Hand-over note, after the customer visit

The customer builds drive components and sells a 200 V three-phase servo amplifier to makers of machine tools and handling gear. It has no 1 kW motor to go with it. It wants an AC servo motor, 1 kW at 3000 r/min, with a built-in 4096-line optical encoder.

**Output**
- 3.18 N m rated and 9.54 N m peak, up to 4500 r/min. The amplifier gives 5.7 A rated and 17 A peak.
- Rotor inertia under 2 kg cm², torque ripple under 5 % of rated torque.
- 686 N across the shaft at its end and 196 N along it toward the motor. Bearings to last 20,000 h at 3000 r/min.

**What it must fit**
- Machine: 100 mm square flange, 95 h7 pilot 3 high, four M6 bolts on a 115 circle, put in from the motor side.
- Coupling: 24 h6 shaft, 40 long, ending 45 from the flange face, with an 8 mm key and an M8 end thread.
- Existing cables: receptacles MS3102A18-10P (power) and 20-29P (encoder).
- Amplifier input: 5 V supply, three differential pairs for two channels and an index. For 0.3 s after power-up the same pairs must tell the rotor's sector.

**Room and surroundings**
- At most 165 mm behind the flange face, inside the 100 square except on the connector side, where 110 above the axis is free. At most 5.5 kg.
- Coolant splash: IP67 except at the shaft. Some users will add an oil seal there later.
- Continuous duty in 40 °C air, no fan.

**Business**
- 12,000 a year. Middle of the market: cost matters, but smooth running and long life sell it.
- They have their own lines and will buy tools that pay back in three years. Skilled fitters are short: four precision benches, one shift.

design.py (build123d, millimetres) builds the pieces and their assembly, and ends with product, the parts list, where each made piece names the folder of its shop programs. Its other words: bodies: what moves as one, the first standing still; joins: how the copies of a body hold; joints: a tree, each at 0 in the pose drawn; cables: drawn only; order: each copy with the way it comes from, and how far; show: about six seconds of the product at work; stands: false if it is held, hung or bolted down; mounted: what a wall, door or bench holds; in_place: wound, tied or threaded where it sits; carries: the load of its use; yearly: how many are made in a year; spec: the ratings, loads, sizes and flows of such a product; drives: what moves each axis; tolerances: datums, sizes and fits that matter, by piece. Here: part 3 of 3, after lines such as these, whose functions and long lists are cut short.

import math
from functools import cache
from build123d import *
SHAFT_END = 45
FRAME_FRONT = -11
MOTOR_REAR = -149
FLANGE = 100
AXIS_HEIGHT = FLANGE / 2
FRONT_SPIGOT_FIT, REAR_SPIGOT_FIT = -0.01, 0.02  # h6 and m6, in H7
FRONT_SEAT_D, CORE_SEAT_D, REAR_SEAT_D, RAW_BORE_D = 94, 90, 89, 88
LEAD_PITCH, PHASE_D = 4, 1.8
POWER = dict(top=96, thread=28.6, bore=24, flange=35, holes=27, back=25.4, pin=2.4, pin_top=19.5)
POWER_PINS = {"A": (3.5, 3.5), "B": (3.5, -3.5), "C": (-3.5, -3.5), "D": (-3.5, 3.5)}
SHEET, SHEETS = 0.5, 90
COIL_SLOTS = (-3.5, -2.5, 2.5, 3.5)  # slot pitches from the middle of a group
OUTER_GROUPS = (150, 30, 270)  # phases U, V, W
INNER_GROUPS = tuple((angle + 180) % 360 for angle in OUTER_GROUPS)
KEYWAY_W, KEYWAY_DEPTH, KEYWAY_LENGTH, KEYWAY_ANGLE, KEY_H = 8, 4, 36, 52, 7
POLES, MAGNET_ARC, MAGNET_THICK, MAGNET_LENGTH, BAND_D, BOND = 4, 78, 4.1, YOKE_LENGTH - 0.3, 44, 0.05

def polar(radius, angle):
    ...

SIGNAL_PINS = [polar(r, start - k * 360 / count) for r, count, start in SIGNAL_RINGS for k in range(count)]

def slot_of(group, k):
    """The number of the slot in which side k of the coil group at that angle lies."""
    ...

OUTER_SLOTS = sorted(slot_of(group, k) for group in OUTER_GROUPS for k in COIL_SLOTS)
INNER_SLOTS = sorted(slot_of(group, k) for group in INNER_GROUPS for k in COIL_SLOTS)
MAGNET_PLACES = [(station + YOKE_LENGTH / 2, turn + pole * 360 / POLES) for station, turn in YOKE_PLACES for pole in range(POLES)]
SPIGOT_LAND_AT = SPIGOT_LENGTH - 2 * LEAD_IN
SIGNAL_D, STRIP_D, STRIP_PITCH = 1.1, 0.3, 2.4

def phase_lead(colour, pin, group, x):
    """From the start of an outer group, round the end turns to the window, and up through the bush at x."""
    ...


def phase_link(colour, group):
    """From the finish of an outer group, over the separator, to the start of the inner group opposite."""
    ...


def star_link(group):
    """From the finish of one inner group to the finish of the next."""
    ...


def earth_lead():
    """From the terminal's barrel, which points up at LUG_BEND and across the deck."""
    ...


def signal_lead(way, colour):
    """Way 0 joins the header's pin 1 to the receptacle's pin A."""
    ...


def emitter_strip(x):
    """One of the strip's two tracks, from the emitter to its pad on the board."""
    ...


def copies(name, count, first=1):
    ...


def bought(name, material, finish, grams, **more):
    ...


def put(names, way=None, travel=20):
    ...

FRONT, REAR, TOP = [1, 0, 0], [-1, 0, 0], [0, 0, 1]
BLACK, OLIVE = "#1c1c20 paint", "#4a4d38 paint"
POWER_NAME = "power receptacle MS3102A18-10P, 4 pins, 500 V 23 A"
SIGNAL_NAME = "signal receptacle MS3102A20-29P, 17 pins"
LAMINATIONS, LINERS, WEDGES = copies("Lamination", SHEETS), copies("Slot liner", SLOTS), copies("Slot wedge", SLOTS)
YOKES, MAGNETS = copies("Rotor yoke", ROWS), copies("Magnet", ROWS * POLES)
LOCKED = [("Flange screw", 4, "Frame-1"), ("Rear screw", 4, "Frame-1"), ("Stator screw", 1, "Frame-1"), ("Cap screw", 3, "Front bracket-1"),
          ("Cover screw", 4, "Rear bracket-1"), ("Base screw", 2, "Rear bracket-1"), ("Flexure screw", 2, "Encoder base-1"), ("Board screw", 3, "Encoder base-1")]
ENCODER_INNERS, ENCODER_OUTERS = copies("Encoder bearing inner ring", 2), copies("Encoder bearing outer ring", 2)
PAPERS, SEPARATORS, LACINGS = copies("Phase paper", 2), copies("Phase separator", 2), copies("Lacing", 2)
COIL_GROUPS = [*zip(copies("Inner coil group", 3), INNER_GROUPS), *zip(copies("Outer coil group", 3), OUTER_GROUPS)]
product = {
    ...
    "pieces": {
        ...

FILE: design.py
        "Harness plug": bought("wire-to-board connector Molex DuraClik ISL 560123-0900, plug with crimp contacts, 3 A, 125 C", "PBT-GF30", "white plastic", 1),
        "Power receptacle": bought(POWER_NAME, "aluminium", OLIVE, 22),
        "Power insert": bought(POWER_NAME, "PBT-GF30", "black plastic", 6),
        "Power contact": bought(POWER_NAME, "brass", "silver", 1.2),
        "Signal receptacle": bought(SIGNAL_NAME, "aluminium", OLIVE, 26),
        "Signal insert": bought(SIGNAL_NAME, "PBT-GF30", "black plastic", 8),
        "Signal contact": bought(SIGNAL_NAME, "brass", "silver", 0.6),
        "Earth terminal": bought("ring terminal M4 for 1.25 mm2, earth", "copper", "tin", 0.6),
        "Flange screw": {"bought": "ISO4762 M5x16", "finish": "blackened steel"},
        "Rear screw": {"bought": "ISO4762 M5x16", "finish": "blackened steel"},
        "Cap screw": {"bought": "ISO4762 M4x8", "finish": "blackened steel"},
        "Cover screw": {"bought": "ISO4762 M4x12", "finish": "blackened steel"},
        "Hub screw": {"bought": "ISO4762 M4x20"},
        "Base screw": {"bought": "ISO4762 M3x5"},
        "Foot washer": {"bought": "ISO7089 M3"},  # captive on its screw
        "Flexure screw": {"bought": "ISO7045 M3x5"},
        "Board screw": {"bought": "ISO7045 M3x6"},
        "Power screw": {"bought": "ISO7045 M3x30", "finish": "#d2c49a zinc steel"},
        "Signal screw": {"bought": "ISO7045 M3x8", "finish": "#d2c49a zinc steel"},
        "Earth screw": {"bought": "ISO7045 M4x6"},
        "Stator screw": {"bought": "ISO4026 M4x8"},
        "Earth washer": bought("serrated lock washer DIN 6798 A4.3, 4.3 x 8 x 0.5", "spring steel", "zinc steel", 0.14),
        "Hub shim": bought("precision shim ring 15 x 17.8 x 0.3", "steel", "steel", 0.17),
        "Bearing spacer": bought("precision shim ring 15 x 17.8 x 1", "steel", "steel", 0.55),
        "Spring washer": bought("spring washer DIN 137 A3, 3.2 x 6 x 0.4", "spring steel", "zinc steel", 0.06),
        "Dowel": {"bought": "ISO2338 3x8"},
        "Board dowel": {"bought": "ISO2338 2x6"},
    },
    "bodies": {
        "housing": ["Frame-1"],
        "rotor": ["Shaft-1", "Shaft key-1", *YOKES, *copies("Balance ring", 2), *MAGNETS, "Magnet band-1", "Front bearing inner ring-1", "Rear bearing inner ring-1", "Circlip-1",
                  *ENCODER_INNERS, "Bearing spacer-1", "Hub shim-1", "Disc hub-1", "Code disc-1", "Hub screw-1"],
    },
    "joins": [
        *[[a, b, "weld"] for a, b in zip(LAMINATIONS, LAMINATIONS[1:])],  # four TIG seams down the grooves of the stack
        *[[sheet, "Frame-1", "press"] for sheet in LAMINATIONS],  # the frame is shrunk on
        *[[group, f"Slot liner-{slot_of(angle, k)}", "glue"] for group, angle in COIL_GROUPS for k in COIL_SLOTS],  # impregnating varnish
        *[[liner, LAMINATIONS[SHEETS // 2], "glue"] for liner in LINERS],
        *[[group, f"Slot wedge-{slot_of(angle, k)}", "glue"] for group, angle in COIL_GROUPS for k in COIL_SLOTS],
        *[[film, group, "glue"] for film in PAPERS + SEPARATORS for group, _ in COIL_GROUPS],
        *[[cord, group, "tie"] for cord in LACINGS for group, _ in COIL_GROUPS],
        ["End-turn cup-1", "Rear bracket-1", "glue"],
        *[[part, "Shaft-1", "press"] for part in ("Shaft key-1", *YOKES, *copies("Balance ring", 2), "Front bearing inner ring-1", "Rear bearing inner ring-1")],
        *[[magnet, part, "glue"] for k, magnet in enumerate(MAGNETS) for part in (YOKES[k // POLES], "Magnet band-1")],
        ["Circlip-1", "Shaft-1", "snap"],
        *[[pin, part, "press"] for pin, part in zip(copies("Dowel", 4), ("Frame-1", "Frame-1", "Rear bracket-1", "Rear bracket-1"))],  # m6 in H7, drawn size on size
        *[[pin, "Encoder base-1", "press"] for pin in copies("Board dowel", 2)],
        *[[ring, "Disc hub-1", "glue"] for ring in ENCODER_INNERS],  # retaining compound, cured while a jig holds the wave washer down
        [ENCODER_OUTERS[0], "Encoder base-1", "glue"],  # against the lip; the other outer ring slides under the wave washer
        ["Hub screw-1", "Shaft-1", "glue"],  # thread locker; the clamp holds 1 N m either way, against 0.17 at peak acceleration
        *[[screw, part, "glue"] for name, count, part in LOCKED for screw in copies(name, count)],  # thread locker that a key undoes
        ["Lead bush-1", "Frame-1", "press"],
        ["Code disc-1", "Disc hub-1", "glue"],
        ["Emitter-1", "Encoder base-1", "glue"],
        ["Detector-1", "Encoder board-1", "solder"],  # its mask is set within 0.02 to the board's dowel holes, and locked with a dot of epoxy
        ["Header-1", "Encoder board-1", "solder"],
        ["Harness plug-1", "Header-1", "press"],  # a friction lock that a hand pulls apart
        # the back of each receptacle is sealed with epoxy, from the contacts out to the shell, before its leads are soldered on
        *[[part, "Power insert-1", "press"] for part in ("Power receptacle-1", *copies("Power contact", len(POWER_PINS)))],
        *[[part, "Signal insert-1", "press"] for part in ("Signal receptacle-1", *copies("Signal contact", len(SIGNAL_PINS)))],
        ["Label-1", "Frame-1", "glue"],
    ],
    "joints": [{"name": "shaft", "type": "hinge", "on": "housing", "moves": "rotor", "at": [0, 0, AXIS_HEIGHT], "axis": FRONT}],
    "drives": [{"joint": "shaft", "by": ["Inner coil group-1", "Magnet-1"], "rated": 3.18, "peak": 9.54, "speed": 4500 * 6, "brake": False}],
    # 144 turns a phase give 0.66 N m/A cold, and 179 V between the lines at 4500 r/min. With the magnets at 115 C and the iron's saturation,
    # they give 3.4 N m at 5.7 A and 9.7 N m at 17 A in the air gap. The rotor's inertia is 1.80 kg cm2.
    # Motor rail: 200 V three-phase from the servo amplifier, 5.7 A rated and 17 A peak, on pins A, B and C (23 A) and three 1.25 mm2 leads to the star winding; pin D earths the frame.
    # Encoder rail: 5 V, 0.15 A from the amplifier on pins H and G, through the harness to the board, which feeds the emitter by its strip; pins A to F return A, B and index as RS-422 pairs, and J is the screen.
    # There is no brake, fan, fuse or stop button on the motor: the amplifier guards against overload, and its stop circuit cuts the motor rail and shorts the phases.
    # For 0.3 s after power-up the three pairs carry the pole signals U, V and W instead, so the amplifier knows the rotor's sector at standstill.
    # The driver circuit that has to send all these signals is still missing from the board.
    "cables": [
        phase_lead("red plastic", "A", OUTER_GROUPS[0], 0),
        phase_lead("white plastic", "B", OUTER_GROUPS[1], LEAD_PITCH),
        phase_lead("black plastic", "C", OUTER_GROUPS[2], -LEAD_PITCH),
        earth_lead(),
        *[phase_link(colour + " plastic", group) for colour, group in zip(("red", "white", "black"), OUTER_GROUPS)],
        *[star_link(group) for group in INNER_GROUPS[1:]],
        *[signal_lead(way, colour) for way, colour in enumerate(("blue", "white", "yellow", "grey", "orange", "purple", "black", "red", "green"))],
        *[emitter_strip(side * STRIP_PITCH / 2) for side in (1, -1)],
    ],
    "order": [
        put("Frame-1"),
        {"group": "stator", "steps": [
            put(LAMINATIONS[0]),
            *[put(sheet, FRONT, 5) for sheet in LAMINATIONS[1:]],
            put(LINERS, FRONT, 55),
            {"put": copies("Outer coil group", 3), "in_place": "wound"},  # wound on formers and drawn in through the slots' mouths
            put([WEDGES[slot - 1] for slot in OUTER_SLOTS], FRONT, 65),
            *[{"put": [film], "in_place": "threaded"} for film in PAPERS + SEPARATORS],  # tucked in under and behind the outer tier
            {"put": copies("Inner coil group", 3), "in_place": "wound"},
            put([WEDGES[slot - 1] for slot in INNER_SLOTS], FRONT, 65),  # pushed in with the coils, before the end turns are pressed to size
            {"put": LACINGS, "in_place": "tied"},
        ]},
        put("@stator", FRONT, 95),
        put("Stator screw-1", TOP),
        put("Lead bush-1", TOP),  # the leads are first passed out through the window from the frame's open rear end
        put("Dowel-1", FRONT),
        put("Dowel-2", REAR),
        {"group": "rear end", "steps": [put("Rear bracket-1"), put("Rear O-ring-1", FRONT), put(copies("Dowel", 2, 3), REAR), put("End-turn cup-1", FRONT), put("Wave washer-1", FRONT)]},
        put("@rear end", REAR),
        put(copies("Rear screw", 4), REAR, 25),
        {"group": "flange", "steps": [put("Front bracket-1"), put("Front O-ring-1", REAR)]},
        put("@flange", FRONT),
        put(copies("Flange screw", 4), FRONT, 25),
        {"group": "rotor", "steps": [
            put("Shaft-1"),
            put("Balance ring-1", REAR, 95),
            *[put(yoke, REAR, 90) for yoke in YOKES],  # the press tool holds each by its ribs, and clocks it to the shaft's keyway
            *[put(magnet, [0, *(round(v, 4) for v in polar(1, turn))]) for magnet, (_, turn) in zip(MAGNETS, MAGNET_PLACES)],  # magnetised once the band is cured
            put("Balance ring-2", REAR, 45),
            {"put": ["Magnet band-1"], "in_place": "wound"},
            put(["Front bearing inner ring-1", "Front bearing outer ring-1"], FRONT, 75),
            put("Circlip-1", FRONT, 60),
            put(["Rear bearing inner ring-1", "Rear bearing outer ring-1"], REAR, 40),
        ]},
        put("@rotor", FRONT, 130),
        {"group": "cap", "steps": [put("Bearing cap-1"), put("Cap O-ring-1", REAR)]},
        put("@cap", FRONT, 60),
        put(copies("Cap screw", 3), FRONT),
        put("Shaft key-1", [0, *(round(v, 4) for v in polar(1, 90 + KEYWAY_ANGLE))]),  # after the cap, since it wouldn't pass the front bearing
        put("Earth terminal-1", TOP),
        put("Earth washer-1", TOP),
        put("Earth screw-1", TOP),
        put("Box gasket-1", TOP),
        put("Power box-1", TOP, 30),
        put("Power gasket-1", TOP),
        put(["Power receptacle-1", "Power insert-1", *copies("Power contact", 4)], TOP),
        put(copies("Spring washer", 4), TOP, 25),
        put(copies("Power screw", 4), TOP, 55),
        {"group": "encoder", "steps": [
            put("Encoder base-1"),
            put(copies("Board dowel", 2), REAR),
            put("Emitter-1", REAR),
            put([ENCODER_INNERS[0], ENCODER_OUTERS[0]], FRONT),
            {"group": "hub", "steps": [put("Disc hub-1"), put("Hub shim-1", FRONT)]},
            put("@hub", REAR, 25),
            put("Bearing spacer-1", FRONT),
            put("Encoder wave washer-1", FRONT),
            put([ENCODER_INNERS[1], ENCODER_OUTERS[1]], FRONT),
            put("Code disc-1", REAR),  # centred under a microscope while the hub turns
            {"group": "board", "steps": [put("Encoder board-1"), put("Detector-1", FRONT), put("Header-1", REAR)]},
            put("@board", REAR),
            put(copies("Board screw", 3), REAR),
            put("Flexure-1", FRONT),
            put(copies("Flexure screw", 2), FRONT),
        ]},
        put("@encoder", REAR, 25),
        put(copies("Foot washer", 2), REAR, 35),
        put(copies("Base screw", 2), REAR, 35),
        put("Hub screw-1", REAR, 25),  # direct current locks the rotor; the hub is turned by its flats until pole signal U switches, and held while the screw is tightened
        {"group": "cover", "steps": [
            put("Encoder cover-1"),
            put("Signal gasket-1", TOP),
            put(["Signal receptacle-1", "Signal insert-1", *copies("Signal contact", len(SIGNAL_PINS))], TOP),  # with its finished harness, whose plug drops through the opening
            put(copies("Spring washer", 4, 5), TOP, 25),
            put(copies("Signal screw", 4), TOP, 35),
        ]},
        put("Cover gasket-1", REAR, 40),
        put("Harness plug-1", TOP, 10),  # plugged in the open, with the cover held behind the encoder
        put("@cover", REAR, 45),
        put(copies("Cover screw", 4), REAR, 55),
        put("Label-1", TOP),
    ],
    "show": [{"move": {"shaft": 90}, "seconds": 0.8}, {"move": {"shaft": -90}, "seconds": 1.2}, {"move": {"shaft": 1080}, "seconds": 3, "steady": True}, {"move": {"shaft": 720}, "seconds": 1}],
    "tolerances": {
        "Front bracket": {"features": [{"at": [(FRONT_SEAT_D + FRONT_SPIGOT_FIT) / 2, 0, FRAME_FRONT - SPIGOT_LAND_AT], "size": "js6"}]},
        "Rear bracket": {"features": [{"at": [(REAR_SEAT_D + REAR_SPIGOT_FIT) / 2, 0, SPIGOT_LAND_AT], "size": "js6"}]},
    },
    "stands": False,
    "mounted": ["Front bracket-1"],
    "carries": [{"on": ["Shaft-1"], "newtons": 686}, {"on": ["Shaft-1"], "newtons": 196, "way": REAR}],
    "spec": {
        "size": [SHAFT_END - MOTOR_REAR, FLANGE, AXIS_HEIGHT + POWER["top"]],
        "grams": 4600,
        "volts": 200,
        "watts": 1000,
        "ip": 67,  # except where the shaft leaves
        "mates": [["Front bracket-1", "PCD 115"], ["Shaft-1", "M8"]],
        "loads": [{"joint": "shaft", "newton_metres": 9.54}],
    },
}
